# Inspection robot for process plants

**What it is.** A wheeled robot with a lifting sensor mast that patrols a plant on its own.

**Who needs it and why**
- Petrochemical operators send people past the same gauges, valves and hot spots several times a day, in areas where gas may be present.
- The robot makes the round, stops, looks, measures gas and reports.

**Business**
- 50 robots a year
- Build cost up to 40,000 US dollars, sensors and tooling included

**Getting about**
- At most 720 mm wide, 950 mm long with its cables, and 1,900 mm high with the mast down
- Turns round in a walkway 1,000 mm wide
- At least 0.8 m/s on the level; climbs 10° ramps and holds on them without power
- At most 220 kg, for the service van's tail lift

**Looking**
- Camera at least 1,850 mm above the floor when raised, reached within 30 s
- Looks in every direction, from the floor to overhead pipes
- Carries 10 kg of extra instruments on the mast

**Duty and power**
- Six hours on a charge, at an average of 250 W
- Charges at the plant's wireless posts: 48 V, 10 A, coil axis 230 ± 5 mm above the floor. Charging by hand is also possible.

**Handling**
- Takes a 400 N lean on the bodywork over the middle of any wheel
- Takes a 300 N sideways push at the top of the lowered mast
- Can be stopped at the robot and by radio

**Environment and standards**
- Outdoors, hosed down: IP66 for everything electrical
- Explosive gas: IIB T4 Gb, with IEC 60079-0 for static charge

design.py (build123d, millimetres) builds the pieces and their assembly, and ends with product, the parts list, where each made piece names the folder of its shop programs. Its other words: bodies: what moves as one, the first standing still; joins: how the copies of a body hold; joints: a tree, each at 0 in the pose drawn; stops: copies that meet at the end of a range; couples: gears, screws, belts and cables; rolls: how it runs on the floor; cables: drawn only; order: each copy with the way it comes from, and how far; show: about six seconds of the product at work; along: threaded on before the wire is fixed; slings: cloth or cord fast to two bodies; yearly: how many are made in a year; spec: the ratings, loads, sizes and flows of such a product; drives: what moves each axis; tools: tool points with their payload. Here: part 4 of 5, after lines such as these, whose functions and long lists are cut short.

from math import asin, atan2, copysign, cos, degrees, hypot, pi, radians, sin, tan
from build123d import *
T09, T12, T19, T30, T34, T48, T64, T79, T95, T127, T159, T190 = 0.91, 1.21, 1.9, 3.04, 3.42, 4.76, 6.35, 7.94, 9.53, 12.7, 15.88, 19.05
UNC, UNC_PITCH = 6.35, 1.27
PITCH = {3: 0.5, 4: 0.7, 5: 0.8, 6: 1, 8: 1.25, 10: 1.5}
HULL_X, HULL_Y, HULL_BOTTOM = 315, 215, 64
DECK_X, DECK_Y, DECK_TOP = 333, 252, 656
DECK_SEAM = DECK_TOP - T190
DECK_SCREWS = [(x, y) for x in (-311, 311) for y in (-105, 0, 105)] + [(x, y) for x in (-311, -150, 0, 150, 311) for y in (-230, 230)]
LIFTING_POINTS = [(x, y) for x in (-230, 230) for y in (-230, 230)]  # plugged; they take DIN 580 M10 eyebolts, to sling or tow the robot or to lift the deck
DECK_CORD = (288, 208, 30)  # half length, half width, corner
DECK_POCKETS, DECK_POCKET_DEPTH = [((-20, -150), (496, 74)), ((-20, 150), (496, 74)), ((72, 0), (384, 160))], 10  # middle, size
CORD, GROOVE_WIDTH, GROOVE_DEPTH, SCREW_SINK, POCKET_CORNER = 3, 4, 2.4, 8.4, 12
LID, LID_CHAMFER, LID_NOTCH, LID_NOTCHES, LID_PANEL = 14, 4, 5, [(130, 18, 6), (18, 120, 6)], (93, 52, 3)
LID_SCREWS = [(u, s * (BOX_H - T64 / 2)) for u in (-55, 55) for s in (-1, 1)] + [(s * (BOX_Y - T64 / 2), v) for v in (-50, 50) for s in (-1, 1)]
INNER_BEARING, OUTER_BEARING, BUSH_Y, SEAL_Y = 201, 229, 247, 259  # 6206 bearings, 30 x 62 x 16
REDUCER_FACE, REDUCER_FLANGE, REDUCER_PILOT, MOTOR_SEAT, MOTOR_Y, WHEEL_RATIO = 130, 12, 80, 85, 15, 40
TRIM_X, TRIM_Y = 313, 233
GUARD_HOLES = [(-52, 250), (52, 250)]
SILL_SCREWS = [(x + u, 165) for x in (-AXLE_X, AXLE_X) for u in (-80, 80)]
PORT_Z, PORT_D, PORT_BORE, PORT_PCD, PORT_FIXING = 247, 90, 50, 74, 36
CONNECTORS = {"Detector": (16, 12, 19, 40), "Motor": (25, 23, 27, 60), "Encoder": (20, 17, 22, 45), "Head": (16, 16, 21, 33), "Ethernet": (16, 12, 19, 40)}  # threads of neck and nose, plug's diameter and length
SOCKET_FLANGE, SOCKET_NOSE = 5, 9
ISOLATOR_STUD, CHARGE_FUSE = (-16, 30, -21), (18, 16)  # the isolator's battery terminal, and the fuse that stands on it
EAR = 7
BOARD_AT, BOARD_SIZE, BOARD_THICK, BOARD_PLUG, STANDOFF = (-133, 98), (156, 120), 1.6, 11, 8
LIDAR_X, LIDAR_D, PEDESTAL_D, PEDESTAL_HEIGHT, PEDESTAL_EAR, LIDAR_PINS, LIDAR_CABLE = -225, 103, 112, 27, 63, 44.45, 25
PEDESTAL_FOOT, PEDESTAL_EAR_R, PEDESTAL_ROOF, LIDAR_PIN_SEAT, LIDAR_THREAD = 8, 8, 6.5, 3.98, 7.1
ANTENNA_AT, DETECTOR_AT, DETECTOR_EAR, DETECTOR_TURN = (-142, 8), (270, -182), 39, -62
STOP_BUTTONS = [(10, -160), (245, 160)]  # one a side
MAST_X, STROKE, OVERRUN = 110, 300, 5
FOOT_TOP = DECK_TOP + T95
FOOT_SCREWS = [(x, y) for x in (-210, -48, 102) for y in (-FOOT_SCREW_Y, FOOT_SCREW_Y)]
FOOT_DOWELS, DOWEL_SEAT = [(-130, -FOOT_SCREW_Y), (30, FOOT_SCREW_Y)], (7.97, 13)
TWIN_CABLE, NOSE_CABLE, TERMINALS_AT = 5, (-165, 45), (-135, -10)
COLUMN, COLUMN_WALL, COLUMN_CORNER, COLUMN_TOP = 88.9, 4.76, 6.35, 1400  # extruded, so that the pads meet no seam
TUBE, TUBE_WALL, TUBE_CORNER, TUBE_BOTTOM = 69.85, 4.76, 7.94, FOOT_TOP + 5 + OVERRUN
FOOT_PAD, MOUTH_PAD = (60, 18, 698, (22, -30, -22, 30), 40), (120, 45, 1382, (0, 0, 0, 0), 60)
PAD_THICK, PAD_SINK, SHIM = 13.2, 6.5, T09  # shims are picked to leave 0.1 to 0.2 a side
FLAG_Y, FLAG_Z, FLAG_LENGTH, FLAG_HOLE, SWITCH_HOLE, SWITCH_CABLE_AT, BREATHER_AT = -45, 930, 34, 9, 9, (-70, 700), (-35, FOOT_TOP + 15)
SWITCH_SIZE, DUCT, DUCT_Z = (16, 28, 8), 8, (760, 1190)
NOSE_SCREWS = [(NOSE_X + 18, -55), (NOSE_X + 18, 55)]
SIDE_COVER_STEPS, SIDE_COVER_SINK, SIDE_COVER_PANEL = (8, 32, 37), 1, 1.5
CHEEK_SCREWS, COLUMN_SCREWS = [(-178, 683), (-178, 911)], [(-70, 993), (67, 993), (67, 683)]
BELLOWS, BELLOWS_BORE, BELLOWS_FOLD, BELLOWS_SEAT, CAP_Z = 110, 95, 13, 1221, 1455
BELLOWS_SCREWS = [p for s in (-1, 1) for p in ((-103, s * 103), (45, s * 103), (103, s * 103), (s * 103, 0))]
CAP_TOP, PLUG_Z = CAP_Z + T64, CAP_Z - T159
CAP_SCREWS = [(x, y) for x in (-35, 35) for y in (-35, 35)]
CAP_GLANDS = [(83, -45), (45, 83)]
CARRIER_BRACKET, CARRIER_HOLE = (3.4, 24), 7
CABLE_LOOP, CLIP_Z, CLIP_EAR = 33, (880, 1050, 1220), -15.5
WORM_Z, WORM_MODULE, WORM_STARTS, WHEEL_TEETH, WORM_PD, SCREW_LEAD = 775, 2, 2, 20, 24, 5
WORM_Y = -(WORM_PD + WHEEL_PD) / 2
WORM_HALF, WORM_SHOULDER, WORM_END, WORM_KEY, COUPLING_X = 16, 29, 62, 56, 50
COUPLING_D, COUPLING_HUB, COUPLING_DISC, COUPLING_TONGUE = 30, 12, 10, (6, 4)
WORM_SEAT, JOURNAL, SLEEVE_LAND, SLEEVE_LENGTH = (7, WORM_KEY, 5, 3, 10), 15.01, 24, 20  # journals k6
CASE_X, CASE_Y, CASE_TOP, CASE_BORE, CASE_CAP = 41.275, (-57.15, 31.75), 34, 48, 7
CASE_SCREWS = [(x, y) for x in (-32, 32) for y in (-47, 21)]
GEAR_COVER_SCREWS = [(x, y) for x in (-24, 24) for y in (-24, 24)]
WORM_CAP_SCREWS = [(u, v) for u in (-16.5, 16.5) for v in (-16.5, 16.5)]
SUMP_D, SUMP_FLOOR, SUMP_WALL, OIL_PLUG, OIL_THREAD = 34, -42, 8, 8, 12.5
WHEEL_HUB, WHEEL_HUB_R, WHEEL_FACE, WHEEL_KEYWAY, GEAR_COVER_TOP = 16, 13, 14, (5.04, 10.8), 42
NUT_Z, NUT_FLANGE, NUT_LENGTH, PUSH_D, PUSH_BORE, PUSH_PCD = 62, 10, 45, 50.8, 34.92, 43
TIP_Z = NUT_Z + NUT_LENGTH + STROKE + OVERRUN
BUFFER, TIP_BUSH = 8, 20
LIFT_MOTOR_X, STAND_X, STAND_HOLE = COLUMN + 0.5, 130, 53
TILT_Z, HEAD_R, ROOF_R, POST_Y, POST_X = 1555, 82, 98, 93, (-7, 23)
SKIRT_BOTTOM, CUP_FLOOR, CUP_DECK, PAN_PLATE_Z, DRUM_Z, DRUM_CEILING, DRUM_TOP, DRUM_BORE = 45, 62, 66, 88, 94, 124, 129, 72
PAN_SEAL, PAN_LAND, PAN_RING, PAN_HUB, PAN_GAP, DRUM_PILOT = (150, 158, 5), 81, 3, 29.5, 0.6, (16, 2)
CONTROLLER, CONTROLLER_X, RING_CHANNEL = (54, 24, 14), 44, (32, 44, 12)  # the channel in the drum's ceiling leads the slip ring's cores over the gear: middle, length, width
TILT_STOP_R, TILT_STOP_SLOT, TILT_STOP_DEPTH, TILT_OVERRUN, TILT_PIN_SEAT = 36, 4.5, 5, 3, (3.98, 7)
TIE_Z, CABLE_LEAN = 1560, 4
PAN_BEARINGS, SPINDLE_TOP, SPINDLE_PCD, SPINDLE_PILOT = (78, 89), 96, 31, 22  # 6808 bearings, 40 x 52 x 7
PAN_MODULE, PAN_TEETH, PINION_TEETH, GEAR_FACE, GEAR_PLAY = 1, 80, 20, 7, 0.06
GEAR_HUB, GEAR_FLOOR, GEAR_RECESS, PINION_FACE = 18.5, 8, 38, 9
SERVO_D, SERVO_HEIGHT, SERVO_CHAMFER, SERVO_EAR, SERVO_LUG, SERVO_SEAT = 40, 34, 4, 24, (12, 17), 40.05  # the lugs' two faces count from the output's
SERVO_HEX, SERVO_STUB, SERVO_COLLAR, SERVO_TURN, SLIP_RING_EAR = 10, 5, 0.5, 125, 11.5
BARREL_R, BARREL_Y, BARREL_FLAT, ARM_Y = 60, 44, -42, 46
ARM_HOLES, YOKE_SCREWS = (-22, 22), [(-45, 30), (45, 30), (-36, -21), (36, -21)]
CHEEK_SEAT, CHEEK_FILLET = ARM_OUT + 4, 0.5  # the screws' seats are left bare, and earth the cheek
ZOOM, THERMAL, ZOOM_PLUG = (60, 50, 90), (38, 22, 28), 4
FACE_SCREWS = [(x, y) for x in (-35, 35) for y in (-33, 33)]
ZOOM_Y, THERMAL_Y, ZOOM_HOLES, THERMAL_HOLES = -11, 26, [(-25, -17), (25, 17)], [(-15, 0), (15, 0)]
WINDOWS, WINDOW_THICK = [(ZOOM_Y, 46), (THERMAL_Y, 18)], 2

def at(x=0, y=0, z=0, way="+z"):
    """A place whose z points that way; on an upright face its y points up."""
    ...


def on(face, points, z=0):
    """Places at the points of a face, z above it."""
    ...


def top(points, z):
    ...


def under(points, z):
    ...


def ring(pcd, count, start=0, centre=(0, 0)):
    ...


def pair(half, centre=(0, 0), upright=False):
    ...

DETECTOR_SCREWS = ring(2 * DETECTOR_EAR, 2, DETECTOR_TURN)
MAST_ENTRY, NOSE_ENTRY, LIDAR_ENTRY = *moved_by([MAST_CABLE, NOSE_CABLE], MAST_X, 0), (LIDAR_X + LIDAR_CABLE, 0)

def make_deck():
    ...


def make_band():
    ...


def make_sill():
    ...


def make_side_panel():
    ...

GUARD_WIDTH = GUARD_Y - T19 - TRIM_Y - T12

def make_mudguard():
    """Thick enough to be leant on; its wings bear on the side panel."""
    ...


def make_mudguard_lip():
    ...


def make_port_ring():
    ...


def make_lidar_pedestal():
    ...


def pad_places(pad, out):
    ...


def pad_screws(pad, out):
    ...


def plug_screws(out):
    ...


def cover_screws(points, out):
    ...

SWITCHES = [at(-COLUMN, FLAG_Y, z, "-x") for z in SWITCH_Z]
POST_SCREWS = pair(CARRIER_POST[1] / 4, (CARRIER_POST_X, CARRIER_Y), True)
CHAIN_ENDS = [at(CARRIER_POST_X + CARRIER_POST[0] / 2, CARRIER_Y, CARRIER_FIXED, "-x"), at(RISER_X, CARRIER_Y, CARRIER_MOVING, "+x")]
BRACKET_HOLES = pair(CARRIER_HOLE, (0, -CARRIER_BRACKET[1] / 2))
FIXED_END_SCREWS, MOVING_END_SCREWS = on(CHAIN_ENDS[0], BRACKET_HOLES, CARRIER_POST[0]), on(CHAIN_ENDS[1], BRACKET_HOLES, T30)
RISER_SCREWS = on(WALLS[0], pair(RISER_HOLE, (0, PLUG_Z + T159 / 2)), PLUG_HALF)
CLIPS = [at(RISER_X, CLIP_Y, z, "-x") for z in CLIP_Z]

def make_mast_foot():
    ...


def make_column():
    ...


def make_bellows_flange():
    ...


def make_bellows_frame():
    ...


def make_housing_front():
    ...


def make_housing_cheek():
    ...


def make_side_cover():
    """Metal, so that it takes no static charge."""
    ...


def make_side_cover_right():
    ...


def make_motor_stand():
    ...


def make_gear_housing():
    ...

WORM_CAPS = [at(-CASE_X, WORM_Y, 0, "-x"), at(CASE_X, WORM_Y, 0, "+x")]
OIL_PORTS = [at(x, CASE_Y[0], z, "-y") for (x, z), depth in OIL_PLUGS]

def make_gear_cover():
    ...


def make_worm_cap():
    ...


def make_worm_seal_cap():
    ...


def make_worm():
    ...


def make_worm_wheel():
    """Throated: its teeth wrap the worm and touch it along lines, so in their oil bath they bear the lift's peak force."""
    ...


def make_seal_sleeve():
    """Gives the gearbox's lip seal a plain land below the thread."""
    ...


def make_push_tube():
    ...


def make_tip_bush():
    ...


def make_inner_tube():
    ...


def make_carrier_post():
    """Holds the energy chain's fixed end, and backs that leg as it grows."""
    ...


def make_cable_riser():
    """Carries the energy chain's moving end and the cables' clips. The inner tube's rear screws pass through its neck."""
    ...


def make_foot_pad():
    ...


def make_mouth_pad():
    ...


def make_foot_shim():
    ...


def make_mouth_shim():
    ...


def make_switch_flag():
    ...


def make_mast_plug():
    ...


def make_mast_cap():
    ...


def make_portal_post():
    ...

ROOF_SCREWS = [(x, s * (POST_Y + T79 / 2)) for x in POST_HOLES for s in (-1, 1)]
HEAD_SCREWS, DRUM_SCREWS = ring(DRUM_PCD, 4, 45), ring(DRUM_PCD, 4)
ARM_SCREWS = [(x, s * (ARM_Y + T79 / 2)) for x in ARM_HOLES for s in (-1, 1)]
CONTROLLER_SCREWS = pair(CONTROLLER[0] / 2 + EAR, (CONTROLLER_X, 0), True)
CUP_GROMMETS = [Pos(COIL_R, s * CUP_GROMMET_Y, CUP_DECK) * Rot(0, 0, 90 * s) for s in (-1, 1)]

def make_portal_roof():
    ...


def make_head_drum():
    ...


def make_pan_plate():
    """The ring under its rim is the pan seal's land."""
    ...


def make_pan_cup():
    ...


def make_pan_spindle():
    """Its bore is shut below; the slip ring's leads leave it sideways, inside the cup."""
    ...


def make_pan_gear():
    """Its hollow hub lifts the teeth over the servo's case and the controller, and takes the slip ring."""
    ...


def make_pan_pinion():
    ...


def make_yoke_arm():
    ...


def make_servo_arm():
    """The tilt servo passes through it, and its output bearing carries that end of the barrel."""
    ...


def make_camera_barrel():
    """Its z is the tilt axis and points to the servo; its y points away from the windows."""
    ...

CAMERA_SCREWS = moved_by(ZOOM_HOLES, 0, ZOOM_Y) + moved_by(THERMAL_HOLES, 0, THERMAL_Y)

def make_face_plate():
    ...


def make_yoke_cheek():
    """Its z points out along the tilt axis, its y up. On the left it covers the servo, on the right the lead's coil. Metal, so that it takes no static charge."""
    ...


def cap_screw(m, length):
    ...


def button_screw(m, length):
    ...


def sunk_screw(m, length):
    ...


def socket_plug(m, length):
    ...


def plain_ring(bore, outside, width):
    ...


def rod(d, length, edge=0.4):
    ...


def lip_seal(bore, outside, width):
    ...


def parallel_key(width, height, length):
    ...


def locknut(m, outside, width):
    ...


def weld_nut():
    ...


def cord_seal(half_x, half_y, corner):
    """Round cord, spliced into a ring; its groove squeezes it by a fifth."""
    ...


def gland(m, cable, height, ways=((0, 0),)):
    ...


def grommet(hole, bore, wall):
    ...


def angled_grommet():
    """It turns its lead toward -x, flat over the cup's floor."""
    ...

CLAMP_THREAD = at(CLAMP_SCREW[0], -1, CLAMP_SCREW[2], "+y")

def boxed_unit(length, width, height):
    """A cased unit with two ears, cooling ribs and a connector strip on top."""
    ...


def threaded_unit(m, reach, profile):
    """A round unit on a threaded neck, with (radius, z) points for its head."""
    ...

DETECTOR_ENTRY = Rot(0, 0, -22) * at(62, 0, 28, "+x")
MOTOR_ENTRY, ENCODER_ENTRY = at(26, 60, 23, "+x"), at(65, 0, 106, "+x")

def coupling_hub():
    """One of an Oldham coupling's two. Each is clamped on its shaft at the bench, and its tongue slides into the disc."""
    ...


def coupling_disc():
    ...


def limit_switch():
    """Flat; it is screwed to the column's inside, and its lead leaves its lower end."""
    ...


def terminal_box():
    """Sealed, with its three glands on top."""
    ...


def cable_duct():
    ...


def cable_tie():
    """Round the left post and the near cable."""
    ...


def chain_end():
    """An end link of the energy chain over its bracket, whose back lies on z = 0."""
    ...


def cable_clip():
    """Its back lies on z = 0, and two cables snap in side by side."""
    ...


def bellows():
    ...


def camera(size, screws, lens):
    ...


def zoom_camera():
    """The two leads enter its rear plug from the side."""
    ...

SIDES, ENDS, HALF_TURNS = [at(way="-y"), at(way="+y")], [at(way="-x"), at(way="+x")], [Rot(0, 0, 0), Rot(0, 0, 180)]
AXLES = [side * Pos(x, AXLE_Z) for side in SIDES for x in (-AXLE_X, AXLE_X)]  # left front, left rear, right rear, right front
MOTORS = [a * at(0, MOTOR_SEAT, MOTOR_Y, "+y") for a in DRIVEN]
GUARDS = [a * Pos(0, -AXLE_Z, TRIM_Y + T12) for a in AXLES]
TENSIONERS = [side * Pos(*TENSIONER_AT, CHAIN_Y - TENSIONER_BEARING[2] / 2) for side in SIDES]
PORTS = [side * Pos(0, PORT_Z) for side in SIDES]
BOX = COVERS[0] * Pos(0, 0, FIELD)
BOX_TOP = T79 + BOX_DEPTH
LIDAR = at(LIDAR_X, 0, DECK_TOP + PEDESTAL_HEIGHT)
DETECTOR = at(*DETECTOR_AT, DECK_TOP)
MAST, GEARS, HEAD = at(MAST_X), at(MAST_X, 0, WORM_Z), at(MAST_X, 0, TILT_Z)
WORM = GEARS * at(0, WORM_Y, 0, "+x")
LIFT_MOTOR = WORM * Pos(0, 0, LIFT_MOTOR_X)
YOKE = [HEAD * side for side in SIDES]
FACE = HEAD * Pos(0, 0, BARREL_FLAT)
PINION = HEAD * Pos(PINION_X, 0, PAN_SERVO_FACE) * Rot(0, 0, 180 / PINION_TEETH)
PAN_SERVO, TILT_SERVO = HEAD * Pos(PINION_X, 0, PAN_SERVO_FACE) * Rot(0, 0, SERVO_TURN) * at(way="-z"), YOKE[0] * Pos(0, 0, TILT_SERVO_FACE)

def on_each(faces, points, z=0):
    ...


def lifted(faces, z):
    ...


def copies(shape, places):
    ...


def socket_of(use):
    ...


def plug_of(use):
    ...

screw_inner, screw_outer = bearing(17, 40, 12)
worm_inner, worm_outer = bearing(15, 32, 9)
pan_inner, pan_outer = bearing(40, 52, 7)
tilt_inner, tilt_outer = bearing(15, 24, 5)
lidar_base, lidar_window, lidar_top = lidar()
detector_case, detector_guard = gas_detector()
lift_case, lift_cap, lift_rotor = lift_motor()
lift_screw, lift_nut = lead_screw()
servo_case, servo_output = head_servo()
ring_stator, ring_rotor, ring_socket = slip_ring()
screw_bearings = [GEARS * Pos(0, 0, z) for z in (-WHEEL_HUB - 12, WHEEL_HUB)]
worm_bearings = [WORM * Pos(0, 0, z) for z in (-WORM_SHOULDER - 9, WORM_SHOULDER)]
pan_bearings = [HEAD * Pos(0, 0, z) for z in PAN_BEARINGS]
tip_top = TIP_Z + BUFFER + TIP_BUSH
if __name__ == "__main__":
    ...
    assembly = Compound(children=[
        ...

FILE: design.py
        *copies(cap_screw(3, 16), on(BOX, LID_SCREWS, BOX_TOP + LID - LID_NOTCH)),  # Lid screw

        *copies(make_band(), SIDES),  # Band
        *copies(make_sill(), SIDES),  # Sill
        *copies(make_side_panel(), lifted(SIDES, TRIM_Y)),  # Side panel
        *copies(make_mudguard(), GUARDS),  # Mudguard
        *copies(make_mudguard_lip(), lifted(GUARDS, GUARD_WIDTH)),  # Mudguard lip
        *copies(button_screw(6, 16), on_each(GUARDS, GUARD_HOLES, T48) + on_each(SIDES, SILL_SCREWS, TRIM_Y + T12)),  # Trim screw
        *copies(make_port_ring(), lifted(PORTS, TRIM_Y + T12)),  # Port ring
        *copies(button_screw(4, 12), on_each(PORTS, ring(PORT_PCD, 8), TRIM_Y + T12 + T30)),  # Ring screw

        at(z=DECK_SEAM) * make_deck(),  # Deck-1
        at(z=DECK_SEAM) * cord_seal(*DECK_CORD),  # Deck seal-1
        *copies(gland(16, 6.2, 16), [at(*NOSE_ENTRY, DECK_SEAM + DECK_POCKET_DEPTH, "-z"), at(*LIDAR_ENTRY, DECK_SEAM, "-z")]),  # Deck gland
        at(*MAST_ENTRY, DECK_SEAM + DECK_POCKET_DEPTH, "-z") * gland(25, 8.2, 25, pair(TWIN_CABLE, upright=True)),  # Twin gland-1
        *copies(cap_screw(8, 20), top(DECK_SCREWS, DECK_TOP - SCREW_SINK)),  # Deck screw
        *copies(socket_plug(10, 10), top(LIFTING_POINTS, DECK_TOP)),  # Lifting plug
        *copies(threaded_unit(20, 30, [(16, 0), (16, 12), (9, 12), (9, 20), (20, 20), (20, 30, 5), (0, 30)]), top(STOP_BUTTONS, DECK_TOP)),  # Stop button
        at(LIDAR_X, 0, DECK_TOP) * make_lidar_pedestal(),  # Lidar pedestal-1
        LIDAR * lidar_base,  # Lidar base-1
        LIDAR * lidar_window,  # Lidar window-1
        LIDAR * lidar_top,  # Lidar top-1
        *copies(rod(4, 12), on(LIDAR, pair(LIDAR_PINS), -7)),  # Lidar dowel
        LIDAR * at(z=-PEDESTAL_ROOF, way="-z") * cap_screw(UNC, 12.7),  # Lidar screw-1
        *copies(cap_screw(5, 16), top(pair(PEDESTAL_EAR, (LIDAR_X, 0), True), DECK_TOP + PEDESTAL_FOOT) + on(DETECTOR, DETECTOR_SCREWS, 9)),  # Sensor screw
        at(*ANTENNA_AT, DECK_TOP) * threaded_unit(16, 22, [(26, 0), (26, 44, 4), (0, 44)]),  # Antenna-1
        DETECTOR * detector_case,  # Gas detector-1
        DETECTOR * detector_guard,  # Detector guard-1
        *copies(gland(16, 8.4, 16), [DETECTOR * DETECTOR_ENTRY, LIFT_MOTOR * MOTOR_ENTRY, *on(MAST, CAP_GLANDS, CAP_TOP), LIFT_MOTOR * ENCODER_ENTRY]),  # Gland
        socket_of("Head"),  # Head socket-1
        socket_of("Ethernet"),  # Ethernet socket-1
        plug_of("Head"),  # Head plug-1
        plug_of("Ethernet"),  # Ethernet plug-1

        MAST * Pos(0, 0, DECK_TOP) * make_mast_foot(),  # Mast foot-1
        *copies(rod(8, 20), on(MAST, FOOT_DOWELS, DECK_TOP - 12)),  # Mast dowel
        *copies(button_screw(8, 20), on(MAST, FOOT_SCREWS, FOOT_TOP)),  # Mast screw
        MAST * make_column(),  # Column-1
        MAST * at(-COLUMN, *SWITCH_CABLE_AT, "-x") * grommet(12.5, 8, COLUMN_WALL),  # Column grommet-1
        MAST * Pos(0, 0, BELLOWS_SEAT - T30) * make_bellows_flange(),  # Bellows flange-1
        MAST * make_housing_front(),  # Housing front-1
        *copies(make_housing_cheek(), [MAST * at(0, y, 0, "-y") for y in (T30 - COLUMN, COLUMN)]),  # Housing cheek
        *copies(weld_nut(), on(MAST, NOSE_SCREWS, FOOT_TOP + T19)),  # Housing nut
        *copies(sunk_screw(4, 16), [MAST * p for p in under(NOSE_SCREWS, DECK_TOP)]),  # Housing screw
        MAST * Pos(*TERMINALS_AT, FOOT_TOP) * Rot(0, 0, 90) * terminal_box(),  # Terminal block-1
        *copies(cap_screw(4, 10), on(MAST, pair(45 + EAR, TERMINALS_AT, True), FOOT_TOP + 3)),  # Terminal screw
        MAST * at(0, -COLUMN, 0, "-y") * make_side_cover(),  # Side cover-1
        MAST * at(0, COLUMN, 0, "+y") * make_side_cover_right(),  # Side cover right-1
        *copies(button_screw(3, 10), [MAST * p for p in cover_screws(CHEEK_SCREWS + COLUMN_SCREWS, COLUMN + SIDE_COVER_STEPS[0] - SIDE_COVER_SINK)]),  # Side cover screw
        MAST * Pos(STAND_X, WORM_Y, FOOT_TOP) * make_motor_stand(),  # Motor stand-1
        LIFT_MOTOR * lift_case,  # Lift motor-1
        LIFT_MOTOR * lift_cap,  # Lift brake-1
        LIFT_MOTOR * Rot(0, 0, 90) * lift_rotor,  # Lift rotor-1
        *copies(cap_screw(6, 35), on(MAST, pair(STAND_HOLE, (STAND_X, WORM_Y), True), FOOT_TOP + T159 + 10)),  # Stand screw
        GEARS * make_gear_housing(),  # Gear housing-1
        *copies(sunk_screw(6, 20), [MAST * p for p in under(CASE_SCREWS, DECK_TOP)]),  # Gear housing screw
        *copies(socket_plug(8, OIL_PLUG), [GEARS * p for p in OIL_PORTS]),  # Oil plug
        GEARS * make_gear_cover(),  # Gear cover-1
        GEARS * Pos(0, 0, GEAR_COVER_TOP - 7) * lip_seal(SLEEVE_LAND, 35, 7),  # Screw seal-1
        *copies(cap_screw(5, 16), on(GEARS, GEAR_COVER_SCREWS, GEAR_COVER_TOP)),  # Gear cover screw
        *copies(screw_inner, screw_bearings),  # Screw bearing inner
        *copies(screw_outer, screw_bearings),  # Screw bearing outer
        GEARS * Pos(0, 0, WHEEL_HUB + 12) * make_seal_sleeve(),  # Seal sleeve-1
        GEARS * make_worm_wheel(),  # Worm wheel-1
        GEARS * at(0, 5.5, 0, "+y") * parallel_key(5, 5, 25),  # Wheel key-1
        GEARS * at(z=-WHEEL_HUB - 12, way="-z") * locknut(17, 28, 7),  # Screw locknut-1
        WORM * make_worm(),  # Worm-1
        *copies(worm_inner, worm_bearings),  # Worm bearing inner
        *copies(worm_outer, worm_bearings),  # Worm bearing outer
        GEARS * WORM_CAPS[0] * make_worm_cap(),  # Worm cap-1
        GEARS * WORM_CAPS[1] * make_worm_seal_cap(),  # Worm seal cap-1
        GEARS * WORM_CAPS[1] * lip_seal(15, 24, 7),  # Worm seal-1
        *copies(cap_screw(4, 16), on_each([GEARS * cap for cap in WORM_CAPS], WORM_CAP_SCREWS, CASE_CAP)),  # Worm cap screw
        WORM * at(0, 4, WORM_KEY, "+y") * parallel_key(5, 5, 10),  # Worm key-1
        *copies(coupling_hub(), [WORM * Pos(0, 0, COUPLING_X), WORM * at(z=WORM_END + COUPLING_DISC + COUPLING_HUB, way="-z") * Rot(0, 0, 90)]),  # Coupling
        WORM * Pos(0, 0, WORM_END) * coupling_disc(),  # Coupling disc-1
        GEARS * lift_screw,  # Lead screw-1
        GEARS * Pos(0, 0, NUT_Z) * lift_nut,  # Lift nut-1
        GEARS * Pos(0, 0, NUT_Z + NUT_FLANGE) * make_push_tube(),  # Push tube-1
        *copies(cap_screw(4, 20), [GEARS * p for p in under(ring(PUSH_PCD, 4), NUT_Z)] + on(MAST, ring(PUSH_PCD, 4), CAP_Z - 6)),  # Push tube screw
        GEARS * Pos(0, 0, TIP_Z) * plain_ring(12, 32, BUFFER),  # Upper buffer-1
        GEARS * Pos(0, 0, TIP_Z + BUFFER) * make_tip_bush(),  # Tip bush-1
        GEARS * Pos(0, 0, tip_top) * plain_ring(6.4, 17, 3),  # Tip washer-1
        GEARS * Pos(0, 0, tip_top + 3) * cap_screw(6, 12),  # Tip screw-1
        *copies(rod(12, 5, 1), on(MAST, pair(TUBE - TUBE_WALL / 2, upright=True), FOOT_TOP)),  # Lower buffer
        MAST * make_inner_tube(),  # Inner tube-1
        MAST * make_carrier_post(),  # Carrier post-1
        *copies(sunk_screw(5, 20), [MAST * p for p in under(POST_SCREWS, DECK_TOP)]),  # Carrier post screw
        *copies(chain_end(), [MAST * p for p in CHAIN_ENDS]),  # Energy chain
        *copies(sunk_screw(3, 16), [MAST * p for p in FIXED_END_SCREWS]),  # Fixed end screw
        *copies(sunk_screw(3, 6), [MAST * p for p in MOVING_END_SCREWS]),  # Moving end screw
        MAST * make_cable_riser(),  # Cable riser-1
        *copies(sunk_screw(3, 10), [MAST * p for p in RISER_SCREWS]),  # Riser screw
        *copies(cable_clip(), [MAST * p for p in CLIPS]),  # Cable clip
        *copies(cap_screw(3, 6), [MAST * p * Pos(CLIP_EAR, 0, 3) for p in CLIPS]),  # Clip screw
        *copies(make_foot_shim(), [MAST * p for p in pad_places(FOOT_PAD, TUBE)]),  # Foot shim
        *copies(make_foot_pad(), [MAST * p for p in pad_places(FOOT_PAD, TUBE + SHIM)]),  # Foot pad
        *copies(cap_screw(4, 12), [MAST * p for p in pad_screws(FOOT_PAD, TUBE + SHIM + PAD_THICK - PAD_SINK)]),  # Foot pad screw

        *copies(make_mouth_shim(), [MAST * p for p in pad_places(MOUTH_PAD, COLUMN - COLUMN_WALL - SHIM)]),  # Mouth shim
        *copies(make_mouth_pad(), [MAST * p for p in pad_places(MOUTH_PAD, COLUMN - COLUMN_WALL - SHIM - PAD_THICK)]),  # Mouth pad
        *copies(button_screw(5, 16), [MAST * p for p in pad_screws(MOUTH_PAD, COLUMN)]),  # Mouth pad screw
        MAST * at(-TUBE, FLAG_Y, FLAG_Z, "-x") * make_switch_flag(),  # Switch flag-1
        *copies(sunk_screw(4, 10), on(MAST * at(-TUBE - T48, FLAG_Y, FLAG_Z, "-x"), pair(FLAG_HOLE, upright=True))),  # Flag screw
        *copies(limit_switch(), [MAST * p * Pos(0, 0, -COLUMN_WALL) for p in SWITCHES]),  # Limit switch
        MAST * Pos(COLUMN_WALL + DUCT / 2 - COLUMN, SWITCH_CABLE_AT[0]) * cable_duct(),  # Cable duct-1
        *copies(button_screw(3, 10), on_each([MAST * p for p in SWITCHES], pair(SWITCH_HOLE, upright=True))),  # Switch screw
        MAST * make_mast_plug(),  # Mast plug-1
        *copies(sunk_screw(5, 16), [MAST * p for p in plug_screws(TUBE)]),  # Plug screw
        MAST * Pos(0, 0, BELLOWS_SEAT + T30) * bellows(),  # Bellows-1
        *copies(make_bellows_frame(), [MAST * Pos(0, 0, z) for z in (BELLOWS_SEAT, CAP_Z - T30)]),  # Bellows frame
        *copies(cap_screw(3, 6), [MAST * at(x, y, BELLOWS_SEAT - T30, "-z") for x, y in BELLOWS_SCREWS]),  # Flange screw
        *copies(cap_screw(3, 10), on(MAST, BELLOWS_SCREWS, CAP_TOP)),  # Bellows screw
        MAST * Pos(0, 0, CAP_Z) * make_mast_cap(),  # Mast cap-1
        *copies(cap_screw(6, 16), on(MAST, CAP_SCREWS, CAP_TOP)),  # Cap screw

        *copies(make_portal_post(), [HEAD * at(0, y, 0, "-y") for y in (-POST_Y, POST_Y + T79)]),  # Portal post
        MAST * Pos(0, 0, TIE_Z) * cable_tie(),  # Cable tie-1
        HEAD * Pos(0, 0, DRUM_TOP) * make_portal_roof(),  # Portal roof-1
        *copies(button_screw(4, 12), on(HEAD, ROOF_SCREWS, DRUM_TOP + T48)),  # Roof screw
        *copies(button_screw(5, 12), on(HEAD, HEAD_SCREWS, DRUM_TOP + T48)),  # Head screw
        HEAD * make_head_drum(),  # Head drum-1
        *copies(cap_screw(3, 30), on(HEAD, DRUM_SCREWS, DRUM_TOP - 10.5)),  # Drum screw
        HEAD * make_pan_plate(),  # Pan plate-1
        *copies(pan_inner, pan_bearings),  # Pan bearing inner
        *copies(pan_outer, pan_bearings),  # Pan bearing outer
        HEAD * make_pan_spindle(),  # Pan spindle-1
        HEAD * make_pan_cup(),  # Pan cup-1
        HEAD * at(z=PAN_PLATE_Z - PAN_GAP, way="-z") * lip_seal(*PAN_SEAL),  # Pan seal-1
        *copies(angled_grommet(), [HEAD * p for p in CUP_GROMMETS]),  # Cup grommet
        HEAD * Pos(CONTROLLER_X, 0, SPINDLE_TOP) * Rot(0, 0, 90) * boxed_unit(*CONTROLLER),  # Head controller-1
        *copies(cap_screw(4, 8), on(HEAD, CONTROLLER_SCREWS, SPINDLE_TOP + 3)),  # Controller screw
        *copies(sunk_screw(3, 12), [HEAD * p for p in under(ring(SPINDLE_PCD, 4, 45), CUP_FLOOR)]),  # Spindle screw
        HEAD * Pos(0, 0, SPINDLE_TOP) * make_pan_gear(),  # Pan gear-1
        *copies(cap_screw(3, 16), on(HEAD, ring(SPINDLE_PCD, 4, 45), SPINDLE_TOP + GEAR_FLOOR)),  # Pan gear screw
        PINION * Pos(0, 0, SERVO_COLLAR) * make_pan_pinion(),  # Pan pinion-1
        *copies(servo_case, [PAN_SERVO, TILT_SERVO]),  # Head servo
        *copies(servo_output, [PINION * at(way="-z"), TILT_SERVO]),  # Head servo output
        *copies(button_screw(3, 12), [PAN_SERVO * p for p in under(pair(SERVO_EAR), SERVO_LUG[0])] + on(TILT_SERVO, pair(SERVO_EAR), SERVO_LUG[1])),  # Servo screw
        HEAD * Pos(0, 0, DRUM_CEILING) * ring_stator,  # Slip ring-1
        HEAD * Pos(0, 0, DRUM_CEILING) * ring_rotor,  # Slip ring rotor-1
        HEAD * Pos(0, 0, SPINDLE_TOP + 4) * ring_socket,  # Slip ring socket-1
        *copies(cap_screw(3, 6), [HEAD * p for p in under(pair(SLIP_RING_EAR, upright=True), DRUM_CEILING - 2)]),  # Slip ring screw
        YOKE[0] * Pos(0, 0, ARM_Y) * make_servo_arm(),  # Servo arm-1
        YOKE[1] * Pos(0, 0, ARM_Y) * make_yoke_arm(),  # Yoke arm-1
        *copies(cap_screw(4, 12), on(HEAD, ARM_SCREWS, CUP_DECK)),  # Arm screw
        YOKE[1] * Pos(0, 0, ARM_Y) * tilt_inner,  # Tilt bearing inner-1
        YOKE[1] * Pos(0, 0, ARM_Y) * tilt_outer,  # Tilt bearing outer-1
        YOKE[0] * make_camera_barrel(),  # Camera barrel-1
        YOKE[0] * Pos(-TILT_STOP_R, 0, BARREL_Y - 6) * rod(4, 12),  # Tilt stop pin-1
        YOKE[1] * Pos(0, 0, BARREL_Y - 2) * plain_ring(4, 9, 8),  # Trunnion seal-1
        FACE * make_face_plate(),  # Face plate-1
        FACE * Pos(0, ZOOM_Y, -WINDOW_THICK) * rod(WINDOWS[0][1], WINDOW_THICK, 0.2),  # Zoom window-1
        FACE * Pos(0, THERMAL_Y, -WINDOW_THICK) * rod(WINDOWS[1][1], WINDOW_THICK, 0.2),  # Thermal window-1
        FACE * Pos(0, ZOOM_Y) * zoom_camera(),  # Zoom camera-1
        FACE * Pos(0, THERMAL_Y) * camera(THERMAL, THERMAL_HOLES, 14),  # Thermal camera-1
        *copies(sunk_screw(3, 10), [FACE * p for p in under(FACE_SCREWS + CAMERA_SCREWS, -T34)]),  # Face screw
        *copies(make_yoke_cheek(), YOKE),  # Yoke cheek
        *copies(cap_screw(3, 10), on_each(YOKE, YOKE_SCREWS, CHEEK_SEAT)),  # Cheek screw
    ])


# ---------------------------------------------------------------- Pieces

BLACK, ORANGE = "#232427 paint", "#f2691f paint"
STEEL, SHEET, ALU, BENT_ALU, ACETAL = "mild steel S235", "steel DC01", "aluminium 6061-T6", "aluminium 5052-H32", "acetal (POM)"
MADE = [
    (STEEL, BLACK, "Hull floor, Hull side, Hull end, Hull ledge, Hull shoulder, Tier side, Tier front, Tier rear, Deck flange, Torque boss, Battery rail, Battery keeper, Trim boss, Gland boss, Port sleeve, "
                   "Housing front, Housing cheek, Handle"),
    ("structural steel S355", BLACK, "Mudguard"),
    (SHEET, BLACK, "Side panel, Mudguard lip"),
    (SHEET, ORANGE, "Band, Sill"),
    (STEEL, "zinc steel", "Switch flag, Tensioner slide, Tensioner post"),
    (STEEL, "blackened steel", "Inner spacer, Outer spacer, Sprocket spacer, Bellows frame"),
    ("alloy steel 42CrMo4", "blackened steel", "Drive axle, Idler axle, Worm, Seal sleeve, Pan pinion"),
    ("stainless steel 304", "stainless steel", "Port ring, Hub cap, Foot shim, Mouth shim"),
    ("phosphor bronze", "bronze", "Flame bush, Worm wheel"),
    (ALU, BLACK, "Mast foot, Column, Bellows flange, Port cover, Motor stand, Deck, Front cover, Rear cover, Box base, Lidar pedestal, Mast cap, Portal post, Portal roof, Camera barrel, Face plate"),
    (BENT_ALU, BLACK, "Box wall, Box wall right"),
    (BENT_ALU, "aluminium", "Cable riser"),
    (ALU, "#96928a paint", "Rim"),
    (ALU, "aluminium", "Cartridge, Torque arm, Tray, Gear housing, Gear cover, Worm cap, Worm seal cap, Carrier post, Mast plug, Head drum, Pan plate, Pan cup, Pan spindle, Pan gear, Yoke arm, Servo arm"),
    ("aluminium 6063-T6", "aluminium", "Inner tube, Push tube"),
    (ACETAL, "white plastic", "Battery guide, Foot pad, Mouth pad, Tip bush"),
    (ACETAL, "#232427 antistatic plastic", "Box lid"),  # carbon-filled POM-C ESD plate, of 1 MOhm to 1 GOhm surface resistance
    ("aluminium A356", BLACK, "Side cover, Side cover right, Yoke cheek"),
    ("rubber NR", "#2e2d2c rubber", "Tyre"),
    ("FR4", "green plastic", "Stop board"),
]
SCREWS = {  # those whose threads run through into the hull or the head are set in thread sealant, all others in threadlocker
    "ISO4762 M10x40": "Torque screw", "ISO4762 M10x25": "Tensioner bolt", "ISO4762 M8x25": "Reducer screw", "ISO4762 M8x20": "Cartridge screw, Slide screw, Cover screw, Deck screw",
    "ISO4762 M6x35": "Stand screw, Battery screw", "ISO4762 M6x25": "Fuse screw", "ISO4762 M6x20": "Motor screw, Wheel screw, Guide screw, Clamp screw",
    "ISO4762 M6x16": "Cap screw", "ISO4762 M6x12": "Tip screw", "ISO4762 M5x16": "Sensor screw, Box screw, Gear cover screw", "ISO4762 M5x12": "Port unit screw",
    "ISO4762 M4x20": "Handle screw, Push tube screw", "ISO4762 M4x16": "Worm cap screw, Port cover screw", "ISO4762 M4x12": "Arm screw, Foot pad screw", "ISO4762 M4x10": "Unit screw, Wall unit screw, Receiver screw, Terminal screw",
    "ISO4762 M4x8": "Controller screw", "ISO4762 M3x30": "Drum screw", "ISO4762 M3x16": "Lid screw, Pan gear screw", "ISO4762 M3x10": "Cheek screw, Bellows screw", "ISO4762 M3x6": "Board screw, Slip ring screw, Flange screw, Clip screw",
    "ISO7380 M8x20": "Mast screw", "ISO7380 M8x16": "Hub screw", "ISO7380 M6x16": "Trim screw", "ISO7380 M5x16": "Mouth pad screw", "ISO7380 M5x12": "Head screw",
    "ISO7380 M4x12": "Ring screw, Roof screw, Tray screw", "ISO7380 M3x12": "Servo screw", "ISO7380 M3x10": "Side cover screw, Switch screw",
    "ISO10642 M6x20": "Gear housing screw", "ISO10642 M5x20": "Carrier post screw", "ISO10642 M5x16": "Plug screw", "ISO10642 M4x16": "Housing screw", "ISO10642 M4x10": "Flag screw",
    "ISO10642 M3x16": "Fixed end screw", "ISO10642 M3x12": "Spindle screw", "ISO10642 M3x10": "Face screw, Riser screw", "ISO10642 M3x6": "Moving end screw",
    "ISO2338 8x20": "Mast dowel, Cover dowel", "ISO2338 4x12": "Lidar dowel, Tilt stop pin",
}


def threads(places, m, depth, pitch=None, male=False):
    return [{"male": male, "d": m, "pitch": pitch or PITCH[m], "from": tuple(p.position), "to": tuple((p * Pos(0, 0, -depth)).position)} for p in places]


def neck(m, reach):
    return threads([at()], m, reach, 1.5, male=True)


def bought(name, finish, grams=None, material="steel", tapped_holes=None):
    return {"bought": name, "finish": finish, "material": material, **({"grams": grams} if grams else {}), **({"threads": tapped_holes} if tapped_holes else {})}


def connector(use, kind, grams):
    m, nose = CONNECTORS[use][:2]
    return {f"{use} socket": bought(f"panel socket M{nose}x1, {kind}, IP67, M{m}x1.5 with O-ring", "nickel", grams, "brass", neck(m, 8) + threads([at(z=SOCKET_FLANGE + SOCKET_NOSE)], nose, SOCKET_NOSE, 1, male=True)),
            f"{use} plug": bought(f"cable plug M{nose}x1, {kind}, IP67", "nickel", grams, "brass", threads([at(z=SOCKET_NOSE + 1)], nose, SOCKET_NOSE + 1, 1))}


REDUCER = "shaft-mounted right-angle planetary reducer, size 90, 40:1, 110 Nm, hollow output 22 with keyway and clamp ring"
DRIVE_MOTOR = "brushless servo motor 48 V 750 W, 2.4 Nm, 3000 rpm, with 24 V spring brake of 1.2 Nm and encoder"  # the two brakes hold 768 N, more than the 660 N that 15 degrees pull with full load
LIFT_SERVO = "flameproof servo motor 48 V 200 W, 0.64 Nm, 3000 rpm, with 24 V spring brake and multi-turn encoder"
LEAD_SCREW = "lead screw Tr24x5 with machined ends and bronze flange nut"
HEAD_SERVO = "geared bus servo 40 x 34, 24 V 10 W, 100:1, 2 Nm, IP67, with output bearing, CAN driver and multi-turn absolute encoder"  # the pan's turns four times to the yoke's once
IDLER = "idler sprocket 08B-1, 15 teeth, on a sealed ball bearing 6200"
LIDAR_UNIT, DETECTOR_UNIT = "16-line lidar 24 V 10 W, IP67", "flameproof gas detector 24 V 2 W"
ISOLATOR, SLIP_RING = "two-pole battery isolator switch 48 V 100 A with key and panel gasket", "capsule slip ring 12.5 mm, 12 ways, 2 A, Ethernet"
BOUGHT = {
    "Axle seal": bought("shaft seal 36x52x7 NBR", "black rubber", material="rubber NBR"),
    "Screw seal": bought("shaft seal 24x35x7 NBR", "black rubber", material="rubber NBR"),
    "Worm seal": bought("shaft seal 15x24x7 NBR", "black rubber", material="rubber NBR"),
    "Cover seal": bought("NBR cord seal 3 mm, 1265 long", "black rubber", material="rubber NBR"),
    "Deck seal": bought("NBR cord seal 3 mm, 1930 long", "black rubber", material="rubber NBR"),
    "Pan seal": bought("slim rotary lip seal 150x158x5 NBR", "black rubber", material="rubber NBR"),
    "Trunnion seal": bought("cable seal 9 x 4 x 8", "black rubber", material="rubber"),
    "Cup grommet": bought("angled rubber grommet 10 x 4", "black rubber", material="rubber"),
    **{f"{use} bearing {part}": bought(name, "steel", grams * share) for part, share in (("inner", 0.3), ("outer", 0.7)) for use, name, grams in (
        ("Wheel", "ball bearing 6206-2RS", 200), ("Screw", "angular contact ball bearing 7203", 65), ("Worm", "BEARING 6002", 30), ("Pan", "ball bearing 6808-2RS", 33), ("Tilt", "ball bearing 6802-2RS", 7))},
    "Circlip": {**bought("circlip DIN 472 62x2", "blackened steel", material="spring steel"), "flexible": True},
    "Sprocket key": bought("parallel key DIN 6885 A 8x7x22", "steel"),
    "Reducer key": bought("parallel key DIN 6885 A 6x6x36", "steel"),
    "Wheel key": bought("parallel key DIN 6885 A 5x5x25", "steel"),
    "Worm key": bought("parallel key DIN 6885 A 5x5x10", "steel"),
    "Sprocket": bought("sprocket 08B-1, 18 teeth, hub 56 x 28, bore 25 with keyway", "blackened steel"),
    "Tensioner sprocket": bought(IDLER, "blackened steel"),
    "Tensioner bearing": bought(IDLER, "steel"),
    "Chain": bought("roller chain 08B-1, 78 links, with connecting link", "blackened steel", 690),
    "Axle locknut": bought("self-locking locknut KMK 5, M25x1.5", "steel", tapped_holes=threads([at(z=9)], 25, 9, 1.5)),
    "Screw locknut": bought("self-locking locknut KMK 3, M17x1", "steel", tapped_holes=threads([at(z=7)], 17, 7, 1)),
    "Reducer": bought(REDUCER, "aluminium", 4200, "aluminium", threads(on(at(0, MOTOR_SEAT, MOTOR_Y, "+y"), ring(90, 4, 45)), 6, 14)),
    "Reducer output": bought(REDUCER, "steel", 900, "steel", threads([CLAMP_THREAD], 6, 15)),
    "Reducer input": bought(REDUCER, "steel", 350),
    "Torque bush": bought("rubber-metal bush 14 x 35 x 16/20", "zinc steel", 55),
    "Torque washer": bought("washer ISO 7093 M10", "zinc steel"),
    "Drive motor": bought(DRIVE_MOTOR, "black paint", 2700, "aluminium"),
    "Drive rotor": bought(DRIVE_MOTOR, "steel", 900),
    "Isolator": bought(ISOLATOR, "black plastic", 230, "PA6-GF30", threads([at(*ISOLATOR_STUD, "+y")], 6, 12)),
    "Isolator key": bought(ISOLATOR, "#d8262c plastic", 10, "PA6-GF30"),
    "Charge fuse": bought("terminal fuse 58 V 30 A, M6, with insulating sleeve", "#3f8f4f plastic", 20, "PA6-GF30"),
    "Charge socket": bought("charging socket 48 V 20 A, three poles, two for 24 V and two pilots, IP67, with panel gasket", "black plastic", 150, "PA6-GF30"),
    "Socket cap": bought("push-on sealing cap 22", "black rubber", material="rubber"),
    "Charge switch": bought("two-input charge switch 48 V 20 A, with blocking diodes, a 15 A fuse in each input and a signal contact for each", "grey plastic", 300, "PA6-GF30"),
    "Battery": bought("lithium iron phosphate battery 48 V 20 Ah with protection board, charge gauge on CAN, thermistor and 40 A fuse", "#35507a paint", 9500),
    "Computer": bought("fanless industrial computer and motion controller 24 V 35 W, two CAN buses, Ethernet and eight inputs", "dark grey paint", 1300, "aluminium"),
    "Converter": bought("DC converter 48 V to 24 V 10 A and 12 V 3 A, fused", "aluminium", 450, "aluminium"),
    "Contactor": bought("DC contactor 48 V 100 A, coil 24 V, with precharge, mirror contact and fused distribution terminals", "grey plastic", 400, "PA6-GF30"),
    "Safety relay": bought("two-channel safety relay 24 V 3 W, monitored reset and feedback, two contacts at once and two after 1 s", "#e3c21c plastic", 220, "PA6"),
    "Stop receiver": bought("safety radio receiver 24 V 2 W, two break contacts, for the operator's remote stop", "#e3c21c plastic", 130, "PA6"),
    "Head controller": bought("three-port Ethernet switch and CAN gateway 24 V 2 W", "#3a5f8a paint", 35, "aluminium"),
    "Servo drive": bought("servo drive 48 V 20 A, 60 A peak, CAN, with high-side brake output, limit and quick-stop inputs and two-channel safe torque off", "black paint", 550, "aluminium"),
    "Inertial unit": bought("inertial unit 12 V 1 W", "#c8452a paint", 45, "aluminium"),
    "Ethernet switch": bought("Ethernet switch, 5 ports, 24 V 3 W, with passive PoE", "#3a5f8a paint", 250),
    "Radio": bought("Wi-Fi and 5G radio 12 V 6 W", "grey paint", 180, "aluminium"),
    "Barrier block": bought("block of three intrinsic safety barriers, for 24 V and 12 V, 3 W", "#d9c23a plastic", 400, "PA6"),
    "Terminal block": bought("increased-safety terminal box, 12 ways, 10 A, with three glands, IP66, IIB T4 Gb", "grey plastic", 260, "PA6"),
    "Standoff": bought("hexagon standoff M3x8, male and female", "brass", material="brass", tapped_holes=threads([at()], 3, 6, male=True) + threads([at(z=STANDOFF)], 3, 6)),
    "Lidar screw": bought("socket cap screw 1/4-20 UNC x 1/2", "blackened steel", tapped_holes=threads([at()], UNC, 12.7, UNC_PITCH, male=True)),
    "Handle seal": bought("bonded seal M4, 4.1x7x1", "zinc steel"),
    "Deck gland": bought("cable gland M16x1.5, IP68", "nickel", material="brass", tapped_holes=neck(16, 8)),
    "Twin gland": bought("cable gland M25x1.5 with insert for two cables of 8, IP68", "nickel", material="brass", tapped_holes=neck(25, 8)),
    "Hull gland": bought("flameproof cable gland M20x1.5", "nickel", material="brass", tapped_holes=neck(20, 8)),
    "Gland": bought("flameproof cable gland M16x1.5", "nickel", material="brass", tapped_holes=neck(16, 8)),
    **connector("Detector", "A-coded, four poles, 4 A", 30),
    **connector("Motor", "six poles, 20 A", 95),
    **connector("Encoder", "twelve poles, 3 A", 50),
    **connector("Head", "eight poles, 7 A", 35),
    **connector("Ethernet", "X-coded, eight poles, 0.5 A", 30),
    "Breather": bought("sintered breather with membrane and relief valve 0.1 bar, IP67, M20x1.5", "stainless steel", 60, "stainless steel", neck(20, 8)),
    "Lifting plug": bought("self-locking set screw ISO 4026 M10x10, with nylon patch", "blackened steel", tapped_holes=threads([at()], 10, 10, male=True)),
    "Oil plug": bought("socket plug M8x8, with thread sealant", "blackened steel", tapped_holes=threads([at()], 8, OIL_PLUG, male=True)),
    "Energy chain": bought("energy chain 10 x 20 inside, bend radius 48, 24 links, with steel brackets and cable clamps", "black plastic", 25, "PA6", threads(top(BRACKET_HOLES, 0), 3, CARRIER_BRACKET[0])),
    "Cable clip": bought("twin cable clip 2 x 8, screwed", "black plastic", material="PA6"),
    "Cable duct": bought("self-adhesive cable duct 8 x 8, 430 long", "grey plastic", material="PVC"),
    "Cable tie": bought("cable tie 3.6 x 290", "black plastic", material="PA6"),
    "Grommet": bought("rubber grommet 16 x 10", "black rubber", material="rubber"),
    "Ultrasonic sensor": bought("ultrasonic distance sensor 24 V 0.5 W, M20x1.5", "#2f8fe0 plastic", 80, "PBT", neck(20, 22)),
    "Microphone": bought("intrinsically safe microphone 12 V, M12x1.5", "stainless steel", 70, "stainless steel", neck(12, 18)),
    "Air probe": bought("temperature and humidity probe 12 V, M12x1.5", "stainless steel", 40, "stainless steel", neck(12, 18)),
    "Stop button": bought("flameproof emergency stop button, two break contacts, 24 V 3 A, M20x1.5", "#d8262c plastic", 120, "PA6", neck(20, 30)),
    "Reset button": bought("flameproof push button 24 V 3 A, M20x1.5", "#2f6fd0 plastic", 70, "PA6", neck(20, 20)),
    "Release button": bought("flameproof push button, two make contacts, 24 V 3 A, M20x1.5", "#e3c21c plastic", 70, "PA6", neck(20, 20)),
    "Antenna": bought("puck antenna with three radiators, Wi-Fi, 5G and 433 MHz, M16x1.5", "#232427 plastic", 110, "ASA", neck(16, 22)),
    "Charging receiver": bought("wireless charging receiver 48 V 10 A, with coil and rectifier, potted, IP67", "copper", 1900, "aluminium"),
    "Lidar base": bought(LIDAR_UNIT, "#e4e4e8 paint", 250, "aluminium", threads([at(way="-z")], UNC, LIDAR_THREAD, UNC_PITCH)),
    "Lidar window": bought(LIDAR_UNIT, "#1c5f8f plastic", 430, "PC"),
    "Lidar top": bought(LIDAR_UNIT, "#e4e4e8 paint", 150, "aluminium"),
    "Gas detector": bought(DETECTOR_UNIT, ORANGE, 650, "aluminium", threads([DETECTOR_ENTRY], 16, 10, 1.5)),
    "Detector guard": bought(DETECTOR_UNIT, "stainless steel", 150, "stainless steel"),
    "Lift motor": bought(LIFT_SERVO, ORANGE, 3200, "aluminium", threads([MOTOR_ENTRY, ENCODER_ENTRY], 16, 10, 1.5)),
    "Lift brake": bought(LIFT_SERVO, BLACK, 450, "aluminium"),
    "Lift rotor": bought(LIFT_SERVO, "steel", 550),
    "Coupling": bought("Oldham coupling hub 30 x 12, bore 14 with keyway and clamp", "aluminium", material="aluminium"),
    "Coupling disc": bought("Oldham coupling disc 30 x 10", "black plastic", material="acetal (POM)"),
    "Lead screw": bought(LEAD_SCREW, "steel", 1330, "steel", threads([at(z=TIP_Z + BUFFER + TIP_BUSH)], 6, 14) + threads([at(z=-WHEEL_HUB - 10)], 17, 10, 1, male=True)),
    "Lift nut": bought(LEAD_SCREW, "bronze", 300, "bronze"),
    "Upper buffer": bought("rubber buffer ring 32x12x8", "black rubber", material="rubber"),
    "Lower buffer": bought("self-adhesive rubber buffer 12x5", "black rubber", material="rubber"),
    "Housing nut": bought("weld nut DIN 929 M4", "steel", tapped_holes=threads([at(z=3.5)], 4, 3.5)),
    "Guide sleeve": bought("compression limiter M6, 6.4 x 9 x 13, knurled", "zinc steel"),
    "Slide washer": bought("washer ISO 7093 M8", "zinc steel"),
    "Column grommet": bought("rubber grommet 12.5 x 8", "black rubber", material="rubber"),
    "Cartridge ring": bought("O-ring 80x2 NBR", "black rubber", material="rubber NBR"),
    "Port cover ring": bought("O-ring 45x3 NBR", "black rubber", material="rubber NBR"),
    "Tip washer": bought("heavy washer DIN 7349 M6", "zinc steel"),
    "Limit switch": bought("flat inductive limit switch 24 V, 4 mm range, encapsulated, IP66, IIB T4 Gb", "#e0b020 plastic", 15, "PBT", threads(top(pair(SWITCH_HOLE, upright=True), 0), 3, 7)),
    "Bellows": bought("square bellows 220 x 220 of antistatic coated fabric, 790 extended", "#26272a fabric", 900, "fabric"),
    "Head servo": bought(HEAD_SERVO, "black paint", 110, "aluminium"),
    "Head servo output": bought(HEAD_SERVO, "steel", 25),
    "Slip ring": bought(SLIP_RING, "black plastic", 8, "PC"),
    "Slip ring rotor": bought(SLIP_RING, "brass", 4, "PC"),
    "Slip ring socket": bought("keyed socket 16 x 12, 12 ways, 2 A", "black plastic", 4, "PBT"),
    "Zoom window": bought("toughened glass window 46 x 2", "clear", material="glass"),
    "Thermal window": bought("germanium window 18 x 2", "#3b3550 plastic", 3, "glass"),
    "Zoom camera": bought("block camera 60 x 50 x 90, 1080p, 30x zoom, 24 V 4 W, with network encoder and a second video input", "dark grey paint", 270, "aluminium", threads(under(ZOOM_HOLES, 0), 3, 7.5)),
    "Thermal camera": bought("thermal imager 384 x 288, 24 V 1.5 W", "dark grey paint", 45, "aluminium", threads(under(THERMAL_HOLES, 0), 3, 7.5)),
}
PIECES = {name: {"folder": name.lower().replace(" ", "_"), "material": material, "finish": finish} for material, finish, names in MADE for name in names.split(", ")}
PIECES |= {name: {"bought": size, "finish": "stainless steel" if name == "Hub screw" else "blackened steel"} for size, names in SCREWS.items() for name in names.split(", ")}
PIECES |= BOUGHT


# ---------------------------------------------------------------- Bodies, joints and joins

def some(name, count, batch=0):
    """The names of one batch of a piece's copies."""
    return [f"{name}-{batch * count + k + 1}" for k in range(count)]


def firsts(names):
    return [f"{name}-1" for name in names.split(", ")]


def axle_name(k):
    return f"{('Drive', 'Idler')[k % 2]} axle-{k // 2 + 1}"


WHEELS = ["left front wheel", "left rear wheel", "right rear wheel", "right front wheel"]
ROTORS, CHAIN_IDLERS = ["left rotor", "right rotor"], ["left idler", "right idler"]
BODIES = {
    "hull": ["Hull floor-1"],
    **{wheel: [axle_name(k), *[f"{name}-{k + 1}" for name in ("Inner spacer", "Sprocket spacer", "Sprocket key", "Sprocket", "Axle locknut", "Rim", "Tyre", "Hub cap", "Hub screw")], *some("Wheel bearing inner", 2, k),
               *some("Wheel screw", 6, k), *([] if k % 2 else [f"{name}-{k // 2 + 1}" for name in ("Reducer key", "Reducer output", "Clamp screw")])] for k, wheel in enumerate(WHEELS)},
    **{rotor: [f"Drive rotor-{k + 1}", f"Reducer input-{k + 1}"] for k, rotor in enumerate(ROTORS)},
    **{idler: [f"Tensioner sprocket-{k + 1}"] for k, idler in enumerate(CHAIN_IDLERS)},
    "isolator key": ["Isolator key-1"],
    "worm": [*firsts("Worm, Worm key, Coupling disc, Lift rotor"), *some("Coupling", 2), *some("Worm bearing inner", 2)],
    "lift screw": [*firsts("Lead screw, Seal sleeve, Worm wheel, Wheel key, Screw locknut, Upper buffer, Tip bush, Tip washer, Tip screw"), *some("Screw bearing inner", 2)],
    "mast": [*firsts("Inner tube, Lift nut, Push tube, Switch flag, Mast plug, Mast cap, Portal roof, Head drum, Pan plate, Head servo, Head controller, Slip ring, Cable tie, Cable riser"),
             *firsts("Head socket, Head plug, Ethernet socket, Ethernet plug"), "Bellows frame-2", "Energy chain-2", *some("Gland", 2, 1),
             *[c for name, count in (("Push tube screw", 8), ("Foot shim", 4), ("Foot pad", 4), ("Foot pad screw", 8), ("Flag screw", 2), ("Plug screw", 8), ("Bellows screw", 8), ("Cap screw", 4), ("Portal post", 2), ("Roof screw", 4),
                                     ("Head screw", 4), ("Drum screw", 4), ("Pan bearing outer", 2), ("Servo screw", 2), ("Slip ring screw", 2), ("Controller screw", 2), ("Moving end screw", 2), ("Riser screw", 2), ("Cable clip", 3),
                                     ("Clip screw", 3)) for c in some(name, count)]],
    "pan pinion": firsts("Pan pinion, Head servo output"),
    "yoke": [*firsts("Pan spindle, Pan cup, Pan gear, Pan seal, Slip ring rotor, Slip ring socket, Servo arm, Yoke arm, Tilt bearing outer"), "Head servo-2", *some("Servo screw", 2, 1),
             *[c for name, count in (("Pan bearing inner", 2), ("Spindle screw", 4), ("Pan gear screw", 4), ("Arm screw", 4), ("Yoke cheek", 2), ("Cheek screw", 8), ("Cup grommet", 2)) for c in some(name, count)]],
    "camera": [*firsts("Camera barrel, Face plate, Zoom window, Thermal window, Zoom camera, Thermal camera, Tilt stop pin, Trunnion seal, Tilt bearing inner"), "Head servo output-2", *some("Face screw", 8)],
}


def hinge(name, parent, place, axis, moves=None, **more):
    return {"name": name, "type": "hinge", "on": parent, "moves": moves or name, "at": tuple(place.position), "axis": axis, **more}


X, Y, Z = (1, 0, 0), (0, 1, 0), (0, 0, 1)
JOINTS = [
    *[hinge(wheel, "hull", a * Pos(0, 0, OUTER_BEARING), Y) for wheel, a in zip(WHEELS, AXLES)],
    *[hinge(rotor, "hull", place, Z) for rotor, place in zip(ROTORS, MOTORS)],
    *[hinge(idler, "hull", place, Y) for idler, place in zip(CHAIN_IDLERS, TENSIONERS)],
    hinge("isolator key", "hull", PORTS[0] * Pos(0, 0, HULL_Y), Y, range=[0, 90], holds_by=["Isolator-1", "Isolator key-1"]),
    {"name": "lift", "type": "slide", "on": "hull", "moves": "mast", "at": (MAST_X, 0, MOUTH_PAD[2]), "axis": Z, "range": [-OVERRUN, STROKE + OVERRUN]},
    hinge("lift screw", "hull", GEARS, Z),
    hinge("worm", "hull", WORM, X),
    hinge("pan", "mast", HEAD * Pos(0, 0, PAN_PLATE_Z), Z, "yoke"),
    hinge("pan pinion", "mast", PAN_SERVO, Z),
    hinge("tilt", "yoke", HEAD, Y, "camera", range=[-TILT_OVERRUN, 180 + TILT_OVERRUN]),
]
COUPLES = [
    *[{"follows": WHEELS[2 * k + 1], "drive": WHEELS[2 * k], "between": some("Sprocket", 2, k)[::-1], "belt": f"Chain-{k + 1}"} for k in (0, 1)],
    *[{"follows": CHAIN_IDLERS[k], "drive": WHEELS[2 * k], "between": [f"Tensioner sprocket-{k + 1}", f"Sprocket-{2 * k + 1}"], "belt": f"Chain-{k + 1}", "crossed": True} for k in (0, 1)],
    *[{"follows": ROTORS[k], "drive": WHEELS[2 * k], "ratio": WHEEL_RATIO, "between": [f"Reducer input-{k + 1}", f"Reducer output-{k + 1}"], "unit": True} for k in (0, 1)],
    {"follows": "lift screw", "drive": "lift", "ratio": -360 / SCREW_LEAD, "between": ["Lead screw-1", "Lift nut-1"], "unit": True},
    {"follows": "worm", "drive": "lift screw", "ratio": -WHEEL_TEETH / WORM_STARTS, "between": ["Worm-1", "Worm wheel-1"]},
    {"follows": "pan pinion", "drive": "pan", "ratio": -PAN_TEETH / PINION_TEETH, "between": ["Pan pinion-1", "Pan gear-1"]},
]
# The wheels' full torque is for turning on the spot; along its way the drives ramp at 0.1 g. The brakes alone slow it by 0.30 g, and running forward with the mast down it takes 0.43 g to tip it.
# In reverse, with the mast up and on slopes over 5 degrees it creeps at 0.2 m/s, from which a stop only rocks it; it turns back where the inertial unit reads 15 degrees.
DRIVES = [
    *[{"joint": WHEELS[2 * k], "by": [f"Drive motor-{k + 1}", f"Drive rotor-{k + 1}"], "rated": 86, "peak": 170, "speed": 450, "brake": True} for k in (0, 1)],  # 2.4 Nm x 40 x 0.9
    {"joint": "lift", "by": ["Lift motor-1", "Lift rotor-1"], "rated": 1200, "peak": 2400, "speed": 25, "brake": True},  # 0.64 Nm x 10 x 0.65 on a 5 mm lead at 0.25
    {"joint": "pan", "by": ["Head servo-1", "Head servo output-1"], "rated": 5, "peak": 8, "speed": 30},
    {"joint": "tilt", "by": ["Head servo-2", "Head servo output-2"], "rated": 2, "peak": 3, "speed": 40},
]


def joined(how, base, others):
    return [[other, base, how] for other in others]


JOINS = [  # steel is welded by MIG, aluminium by TIG; the hull's seams run right round, and its seats, sealing faces and the covers' threads are cut afterwards
    *joined("weld", "Hull floor-1", [*[c for name in ("Hull side", "Hull end", "Battery keeper") for c in some(name, 2)], *some("Battery rail", 4)]),
    *[j for k in (0, 1) for j in (
        *joined("weld", f"Hull side-{k + 1}", [*some("Hull end", 2), *some("Hull shoulder", 2), f"Hull ledge-{k + 1}", f"Port sleeve-{k + 1}", f"Torque boss-{k + 1}", *some("Trim boss", 8, k)]),
        [f"Torque bush-{k + 1}", f"Torque arm-{k + 1}", "press"], [f"Reducer output-{k + 1}", f"Drive axle-{k + 1}", "clamp"],
        *joined("weld", f"Tier side-{k + 1}", [*some("Hull shoulder", 2), f"Hull ledge-{k + 1}", *firsts("Tier front, Tier rear, Deck flange")]),
        *joined("weld", f"Hull shoulder-{2 - k}", [f"Hull end-{k + 1}", ("Tier front-1", "Tier rear-1")[k], *some("Hull ledge", 2)]),
        [("Tier front-1", "Tier rear-1")[k], "Deck flange-1", "weld"], [f"Gland boss-{k + 1}", "Tier front-1", "weld"],
        [f"Tensioner post-{k + 1}", f"Tensioner slide-{k + 1}", "weld"], *joined("press", f"Hull end-{k + 1}", some("Cover dowel", 2, k)), [f"Cover seal-{k + 1}", ("Front cover-1", "Rear cover-1")[k], "glue"])],
    ["Deck seal-1", "Deck-1", "glue"], ["Socket cap-1", "Charge socket-1", "press"],
    *[j for k in range(4) for j in (
        *joined("press", f"Cartridge-{k + 1}", [f"Flame bush-{k + 1}", f"Axle seal-{k + 1}"]), [f"Circlip-{k + 1}", f"Cartridge-{k + 1}", "snap"], *joined("press", f"Battery guide-{k + 1}", some("Guide sleeve", 2, k)),
        *joined("press", axle_name(k), some("Wheel bearing inner", 2, k)), [f"Tyre-{k + 1}", f"Rim-{k + 1}", "glue"], [f"Mudguard lip-{k + 1}", f"Mudguard-{k + 1}", "weld"])],
    *joined("weld", "Box base-1", firsts("Box wall, Box wall right")), ["Box wall-1", "Box wall right-1", "weld"],  # from inside, clear of the screws' heads
    ["Grommet-1", "Box wall right-1", "snap"], ["Grommet-2", "Box wall-1", "snap"], ["Column grommet-1", "Column-1", "snap"],
    *joined("press", "Lidar pedestal-1", some("Lidar dowel", 2)), *joined("press", "Deck-1", some("Mast dowel", 2)),
